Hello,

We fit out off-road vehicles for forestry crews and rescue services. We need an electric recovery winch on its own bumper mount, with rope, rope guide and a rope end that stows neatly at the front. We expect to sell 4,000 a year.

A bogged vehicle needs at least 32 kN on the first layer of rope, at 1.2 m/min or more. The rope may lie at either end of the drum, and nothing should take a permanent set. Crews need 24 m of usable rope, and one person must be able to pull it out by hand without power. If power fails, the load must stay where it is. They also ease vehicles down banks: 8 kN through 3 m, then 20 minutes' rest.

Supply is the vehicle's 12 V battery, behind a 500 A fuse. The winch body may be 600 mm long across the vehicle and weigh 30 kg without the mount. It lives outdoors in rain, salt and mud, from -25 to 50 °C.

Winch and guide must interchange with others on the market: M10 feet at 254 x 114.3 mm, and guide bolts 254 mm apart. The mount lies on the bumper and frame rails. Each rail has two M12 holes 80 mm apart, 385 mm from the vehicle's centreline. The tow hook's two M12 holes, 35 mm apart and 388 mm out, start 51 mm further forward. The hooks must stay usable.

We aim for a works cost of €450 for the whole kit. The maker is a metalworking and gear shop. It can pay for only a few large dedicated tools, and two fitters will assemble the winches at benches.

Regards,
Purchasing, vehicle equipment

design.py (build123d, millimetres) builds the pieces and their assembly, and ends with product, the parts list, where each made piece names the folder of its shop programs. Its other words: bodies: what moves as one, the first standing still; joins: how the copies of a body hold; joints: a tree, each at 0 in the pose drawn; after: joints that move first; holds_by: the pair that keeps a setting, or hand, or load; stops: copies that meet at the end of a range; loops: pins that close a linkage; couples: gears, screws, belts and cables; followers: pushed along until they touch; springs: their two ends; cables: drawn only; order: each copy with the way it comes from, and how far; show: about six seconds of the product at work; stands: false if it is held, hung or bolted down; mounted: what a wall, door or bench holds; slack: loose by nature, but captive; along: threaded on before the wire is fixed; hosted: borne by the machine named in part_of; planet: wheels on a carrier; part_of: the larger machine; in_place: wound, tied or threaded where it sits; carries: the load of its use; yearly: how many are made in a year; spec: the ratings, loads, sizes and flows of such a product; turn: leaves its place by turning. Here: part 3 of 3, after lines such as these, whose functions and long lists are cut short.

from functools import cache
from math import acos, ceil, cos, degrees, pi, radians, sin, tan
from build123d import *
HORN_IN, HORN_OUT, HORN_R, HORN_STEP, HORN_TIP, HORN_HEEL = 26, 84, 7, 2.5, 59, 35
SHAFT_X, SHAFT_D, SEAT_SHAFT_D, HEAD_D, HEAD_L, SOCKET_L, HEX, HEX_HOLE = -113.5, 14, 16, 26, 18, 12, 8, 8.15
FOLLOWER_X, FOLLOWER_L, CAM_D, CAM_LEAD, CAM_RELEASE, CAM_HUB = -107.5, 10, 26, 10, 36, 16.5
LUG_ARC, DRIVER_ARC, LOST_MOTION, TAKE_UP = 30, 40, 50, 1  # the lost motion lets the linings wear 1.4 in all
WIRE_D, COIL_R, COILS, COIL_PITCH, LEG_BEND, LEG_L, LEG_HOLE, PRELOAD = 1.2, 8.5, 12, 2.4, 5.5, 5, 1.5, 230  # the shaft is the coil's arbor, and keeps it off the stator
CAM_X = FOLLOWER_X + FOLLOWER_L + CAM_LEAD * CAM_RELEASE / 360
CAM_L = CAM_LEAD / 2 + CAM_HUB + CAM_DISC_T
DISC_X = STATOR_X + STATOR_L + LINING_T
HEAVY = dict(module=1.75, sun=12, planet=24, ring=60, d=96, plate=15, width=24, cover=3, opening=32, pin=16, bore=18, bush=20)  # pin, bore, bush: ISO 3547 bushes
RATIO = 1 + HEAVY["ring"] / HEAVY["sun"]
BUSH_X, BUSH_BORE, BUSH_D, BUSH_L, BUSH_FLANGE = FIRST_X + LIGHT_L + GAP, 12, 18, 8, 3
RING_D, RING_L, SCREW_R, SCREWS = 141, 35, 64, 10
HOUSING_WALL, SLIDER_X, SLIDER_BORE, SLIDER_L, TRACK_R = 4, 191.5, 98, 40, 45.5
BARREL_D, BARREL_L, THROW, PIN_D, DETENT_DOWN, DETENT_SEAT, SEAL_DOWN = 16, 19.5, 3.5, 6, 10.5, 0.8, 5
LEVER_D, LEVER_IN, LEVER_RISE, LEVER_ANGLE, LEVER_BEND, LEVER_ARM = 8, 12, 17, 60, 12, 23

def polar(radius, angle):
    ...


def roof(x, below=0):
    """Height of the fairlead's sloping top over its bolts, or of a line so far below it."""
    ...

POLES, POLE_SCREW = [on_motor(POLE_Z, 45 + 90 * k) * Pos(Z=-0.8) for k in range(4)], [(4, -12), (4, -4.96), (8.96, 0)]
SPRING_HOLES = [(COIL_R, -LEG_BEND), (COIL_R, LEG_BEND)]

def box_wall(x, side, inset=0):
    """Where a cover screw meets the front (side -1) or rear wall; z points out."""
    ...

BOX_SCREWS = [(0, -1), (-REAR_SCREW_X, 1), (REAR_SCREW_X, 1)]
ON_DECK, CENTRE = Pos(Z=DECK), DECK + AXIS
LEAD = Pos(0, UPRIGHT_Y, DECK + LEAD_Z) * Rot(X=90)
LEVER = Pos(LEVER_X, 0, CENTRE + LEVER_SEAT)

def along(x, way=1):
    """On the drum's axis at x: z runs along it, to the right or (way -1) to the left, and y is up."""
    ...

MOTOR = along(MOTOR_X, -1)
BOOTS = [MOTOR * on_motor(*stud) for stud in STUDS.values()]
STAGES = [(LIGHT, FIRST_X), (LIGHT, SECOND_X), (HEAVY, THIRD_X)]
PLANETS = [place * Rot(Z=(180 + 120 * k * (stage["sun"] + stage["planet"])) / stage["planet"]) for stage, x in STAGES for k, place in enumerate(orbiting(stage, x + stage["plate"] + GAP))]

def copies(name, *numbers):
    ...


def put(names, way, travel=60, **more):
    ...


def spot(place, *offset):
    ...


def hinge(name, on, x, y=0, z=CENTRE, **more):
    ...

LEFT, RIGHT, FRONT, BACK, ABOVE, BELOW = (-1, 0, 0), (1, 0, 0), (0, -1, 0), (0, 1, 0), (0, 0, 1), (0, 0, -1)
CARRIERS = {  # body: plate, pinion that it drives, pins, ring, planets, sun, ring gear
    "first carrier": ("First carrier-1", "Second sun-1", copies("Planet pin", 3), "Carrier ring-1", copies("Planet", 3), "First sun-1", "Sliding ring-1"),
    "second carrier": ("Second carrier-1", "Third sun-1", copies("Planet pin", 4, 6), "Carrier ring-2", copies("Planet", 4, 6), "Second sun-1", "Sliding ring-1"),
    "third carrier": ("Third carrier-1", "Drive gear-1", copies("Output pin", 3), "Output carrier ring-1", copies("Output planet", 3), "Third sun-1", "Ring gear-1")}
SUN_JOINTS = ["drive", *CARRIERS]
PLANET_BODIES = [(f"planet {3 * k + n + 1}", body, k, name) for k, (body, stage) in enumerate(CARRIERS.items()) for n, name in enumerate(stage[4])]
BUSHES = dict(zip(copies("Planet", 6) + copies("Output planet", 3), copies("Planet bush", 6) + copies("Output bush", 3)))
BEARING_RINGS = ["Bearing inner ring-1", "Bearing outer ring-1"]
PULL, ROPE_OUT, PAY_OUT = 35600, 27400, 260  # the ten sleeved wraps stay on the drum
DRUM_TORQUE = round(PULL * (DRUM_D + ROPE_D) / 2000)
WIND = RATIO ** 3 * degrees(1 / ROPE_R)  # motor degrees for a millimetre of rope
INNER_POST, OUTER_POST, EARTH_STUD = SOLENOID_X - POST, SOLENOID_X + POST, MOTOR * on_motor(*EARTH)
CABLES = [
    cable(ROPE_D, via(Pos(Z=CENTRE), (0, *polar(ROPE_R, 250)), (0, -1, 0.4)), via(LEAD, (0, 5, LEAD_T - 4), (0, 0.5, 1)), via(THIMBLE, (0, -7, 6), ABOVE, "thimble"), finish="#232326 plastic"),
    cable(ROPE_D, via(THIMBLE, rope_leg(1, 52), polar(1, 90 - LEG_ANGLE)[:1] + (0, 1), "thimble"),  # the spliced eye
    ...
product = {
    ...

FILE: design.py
    "joins": [
        ["Upright-1", "Deck-1", "weld"],  # MIG fillets all round
        *[[name, "Drum tube-1", "weld"] for name in (*copies("Drum flange", 2), "Drum hub-1")],  # MIG fillets, the flanges' of 5 on the rope's side; then tempered at 580 C
        ["Rope-1", "Drum tube-1", "linked"],  # ten wraps carry the pull and leave 0.4 kN to the anchor screw
        *[[bush, planet, "press"] for planet, bush in BUSHES.items()], ["Bearing inner ring-1", "Brake shaft-1", "press"],
        *[[name, "Solenoid tray-1", "press"] for name in copies("Clinch nut", 3)], ["Sun bush-1", "End housing-1", "press"],
        ["Brake disc-1", "Brake shaft-1", "press"], ["Cross pin-1", "Brake shaft-1", "press"],  # the disc's seat is knurled
        ["Lining-1", "Brake cam-1", "glue"], ["Lining-2", "Brake disc-1", "glue"],  # hot-cured phenolic bond
        *[[pinion, plate, "press"] for plate, pinion, *_ in CARRIERS.values()],
        *[[pin, holder, "press"] for plate, _, pins, cover, *_ in CARRIERS.values() for pin in pins for holder in (plate, cover)],
        ["Shift pin-1", "Eccentric-1", "press"], ["Lever pin-1", "Eccentric-1", "press"], ["Clutch lever-1", "Eccentric-1", "glue"],  # the lever slips in with retaining compound, which seals it; the pin drives it
        *[[name, "Motor-1", "press"] for name in copies("Boot", 3)], ["Socket cap-1", "Socket-1", "press"]],  # rubber, stretched on by hand

    "joints": [
        hinge("drive", "frame", BUSH_X + BUSH_L / 2),
        hinge("coupler", "drive", SHAFT_X + 3, range=[-LOST_MOTION - CAM_RELEASE, TAKE_UP]),  # runs in the motor's bearings and drives the shaft after this lost motion
        {**hinge("brake", "drive", CAM_X + CAM_L / 2, range=[-CAM_RELEASE, 0]), "type": "screw", "pitch": CAM_LEAD},
        hinge("drum", "frame", 0),  # runs in the two bushings
        *[hinge(body, "frame", x + stage["plate"] / 2) for body, (stage, x) in zip(CARRIERS, STAGES)],  # the carriers float, centred by their planets
        *[hinge(body, carrier, *spot(place, 0, 0, 5)) for (body, carrier, _, _), place in zip(PLANET_BODIES, PLANETS)],
        {"name": "clutch", "type": "hinge", "on": "frame", "moves": "clutch", "at": spot(LEVER, 0, 0, -10), "axis": ABOVE, "range": [0, 180], "holds_by": ["Detent pin-1", "Eccentric-1"]},
        {"name": "slider", "type": "slide", "on": "frame", "moves": "slider", "at": [SLIDER_X + 20, 0, CENTRE], "axis": LEFT, "range": [0, 2 * THROW]},  # slid clear of the dogs it also spins
        {"name": "detent", "type": "slide", "on": "frame", "moves": "detent", "at": spot(LEVER, 12, 0, -DETENT_DOWN), "axis": RIGHT, "range": [0, DETENT_SEAT]},
        {"name": "thimble", "type": "turn-slide", "on": "frame", "moves": "thimble", "at": spot(LEAD, 0, roof(HORN_IN) - 3, HORN_TIP + 2), "axis": FRONT, "about": RIGHT,
         "range": {"slide": [0, ROPE_OUT], "turn": [0, 90]}, "after": {"thimble.turn": 90}, "slack": True}],
    "stops": [{"joint": "clutch", "at": at, "between": ["Eccentric-1", "Detent pin-1"]} for at in (0, 180)],

    "loops": [{"between": ["slider", "clutch"], "type": "slot", "at": spot(LEVER, THROW, 0, -BARREL_L - 2), "axis": ABOVE, "along": BACK}],
    "couples": [  # with the clutch in; with it out the drum runs free of the drive
        *[{"follows": body, "drive": drive, "ratio": 1 / RATIO, "between": [stage[4][0], stage[5]], "planet": True} for drive, (body, stage) in zip(SUN_JOINTS, CARRIERS.items())],
        *[{"follows": body, "drive": SUN_JOINTS[k], "ratio": -HEAVY["ring"] / HEAVY["planet"] / RATIO, "between": [name, CARRIERS[carrier][5]], "planet": True} for body, carrier, k, name in PLANET_BODIES],
        {"follows": "drum", "drive": "third carrier", "ratio": 1, "between": ["Drum hub-1", "Drive gear-1"]}],  # a spline, not a mesh
    "followers": [{"joint": "brake", "between": ["Brake cam-1", "Coupler-1"], "toward": 1}, {"joint": "detent", "between": ["Detent pin-1", "Eccentric-1"], "toward": -1}],
    "springs": [{"copy": "Brake spring-1", "from": ["drive", spot(along(DISC_X + LEG_L / 2), *SPRING_HOLES[1])], "to": ["brake", spot(along(CAM_X + CAM_L - LEG_L / 2), *SPRING_HOLES[0])]}],
    "order": [
        *[{"group": planet, "steps": [{"put": [planet]}, put(bush, RIGHT)]} for planet, bush in BUSHES.items()],
        *[{"group": body, "steps": [{"put": [plate]}, put(pinion, LEFT), put(pins, RIGHT), *[put(f"@{planet}", RIGHT) for planet in planets], put(cover, RIGHT)]}
          for body, (plate, pinion, pins, cover, planets, *_) in CARRIERS.items()],
        {"group": "cam", "steps": [{"put": ["Brake cam-1"]}, put("Lining-1", RIGHT)]},
        {"group": "brake", "steps": [{"put": ["Brake shaft-1"]}, *[put(name, LEFT, 120) for name in (BEARING_RINGS, "Brake disc-1", "Lining-2", "Brake spring-1", "Brake stator-1", "@cam", "Cam follower-1")], put("Cross pin-1", ABOVE)]},
        {"group": "drum", "steps": [{"put": ["Drum tube-1"]}, put("Drum flange-1", LEFT), put("Drum flange-2", RIGHT), put("Drum hub-1", RIGHT), put("Bearing O-ring-1", LEFT, 160), put("@brake", LEFT, 160), put("Stator key-1", ABOVE)]},
        {"group": "motor", "steps": [{"put": ["Motor-1", "Motor shaft-1", "Rating plate-1"]}, *[put(f"Pole screw-{k}", Plane(MOTOR * place).z_dir) for k, place in enumerate(POLES, 1)]]},  # the motor comes with these screws fitted
        {"group": "gear support", "steps": [{"put": ["Gear support-1"]}, put("Drum bushing-2", LEFT)]},
        {"group": "gearbox", "steps": [{"put": ["End housing-1"]}, *[put(name, LEFT, 140) for name in (  # stacked mouth upward: the bore centres one stop washer, the drive gear the other
            "Sun bush-1", "Sliding ring-1", "First sun-1", "@first carrier", "Thrust washer-1", "@second carrier", "Stop washer-2", "Gasket-2", "Ring gear-1", "@third carrier", "Stop washer-1", "Gasket-1")]]},
        {"group": "lever", "steps": [{"put": ["Eccentric-1"]}, put("Shift pin-1", BELOW), put("Lever seal-1", BELOW), put("Clutch lever-1", ABOVE), put("Lever pin-1", BACK), put("Knob-1", (0, *polar(1, 90 + LEVER_ANGLE)))]},
        {"group": "tray", "steps": [{"put": ["Solenoid tray-1"]}, *[put(f"Clinch nut-{k}", -Plane(box_wall(*place)).z_dir, 15) for k, place in enumerate(BOX_SCREWS, 1)]]},
        {"group": "pack", "steps": [{"put": ["Control bracket-1"]}, put("@tray", ABOVE), put([*copies("Solenoid", 4), "Fuse holder-1"], ABOVE), put(copies("Tray screw", 10), ABOVE), put(copies("Tray nut", 10), BELOW),
                                    put(copies("Bus bar", 4), ABOVE)]},
        {"group": "cover", "steps": [{"put": ["Cover-1"]}, put("Socket-1", ABOVE), put(copies("Socket screw", 2), ABOVE), put(copies("Socket nut", 2), BELOW, 80), put("Socket cap-1", ABOVE)]},
        {"group": "winch", "steps": [
            {"put": ["Motor support-1"]}, put("Drum bushing-1", RIGHT), put("@motor", LEFT, 80), put(copies("Motor bolt", 2), LEFT, 160), put("Coupler-1", RIGHT), put("@drum", RIGHT, 80),
            put("@gear support", RIGHT), put("Tie rod-1", FRONT), put("Tie rod-2", BACK), put("@pack", ABOVE), put(copies("Tie screw", 2), LEFT, 35), put(copies("Tie screw", 3, 4), RIGHT, 35),
            put("Hex shaft-1", RIGHT, 280), put("@gearbox", RIGHT, 140), put(copies("Case screw", SCREWS), RIGHT, 140),
            put("@lever", ABOVE), put(["Detent screw-1", "Detent pin-1"], RIGHT),
            put("Grommet-1", BACK, 30), put(copies("Post nut", 8), ABOVE),  # the leads come on with the grommet, before nuts and boots
            *[put(f"Stud nut-{k}", Plane(place).z_dir) for k, place in enumerate((*BOOTS, EARTH_STUD), 1)],
            *[put(f"Boot-{k}", Plane(place).z_dir) for k, place in reversed(list(enumerate(BOOTS, 1)))],
            put("@cover", ABOVE, 80), *[put(f"Cover screw-{k}", Plane(box_wall(*place)).z_dir) for k, place in enumerate(BOX_SCREWS, 1)],
            put(copies("Foot nut", 2), LEFT, 25), put(copies("Foot nut", 3, 4), RIGHT, 25)]},
        {"put": ["Deck-1"]}, put("Upright-1", ABOVE),
        put("Fairlead-1", FRONT), put(copies("Fairlead screw", 2), FRONT), put(copies("Fairlead nut", 2), BACK),
        put("@winch", ABOVE, 150), put(copies("Foot washer", 4), BELOW), put(copies("Foot bolt", 4), BELOW),
        put("Anchor screw-1", ABOVE, 10), {"put": ["Rope-1"], "in_place": "wound"}, put("Thimble-1", ABOVE),  # the screw goes through the rope's lug, and the eye is spliced round the thimble
        put(copies("Tow hook", 2), ABOVE), *[put(copies(name, 4), ABOVE) for name in ("Frame washer", "Frame bolt", "Hook washer", "Hook bolt")]],  # on the vehicle, into its frame rails
    "cables": CABLES,
    "show": [{"move": {"clutch": 180}, "seconds": 0.7}, {"move": {"clutch": 0}, "seconds": 0.7},
             {"move": {"coupler": -LOST_MOTION - CAM_RELEASE, "thimble.turn": 90, "drive": -60 * WIND}, "seconds": 0.7},
             {"move": {"thimble.slide": PAY_OUT, "drive": -(60 + PAY_OUT) * WIND}, "seconds": 1.8, "steady": True}, {"move": {"coupler": TAKE_UP}, "seconds": 0.2},
             {"move": {"thimble.slide": 0, "drive": -60 * WIND}, "seconds": 1.8, "steady": True}, {"move": {"thimble.turn": 0, "drive": 0}, "seconds": 0.6}],
    "carries": [{"on": ["Drum tube-1"], "newtons": PULL, "way": FRONT}],
    "spec": {"volts": 12, "watts": 3600, "use": "vehicle, outdoor", "celsius": [-30, 60], "mates": [["Gear support-1", "holes 114.3"], ["Fairlead-1", "holes 254"]],
             "loads": [{"joint": "drum", "newton_metres": DRUM_TORQUE}],
             "work": [{"drive": "drive", "by": "motor", "out": "drum", "travel": 360 / RATIO ** 3, "newtons": 1000 * DRUM_TORQUE, "rated": 12000}]},
    "stands": False, "mounted": ["Deck-1", *copies("Frame bolt", 4), *copies("Hook bolt", 4)], "part_of": "off-road vehicle",
}
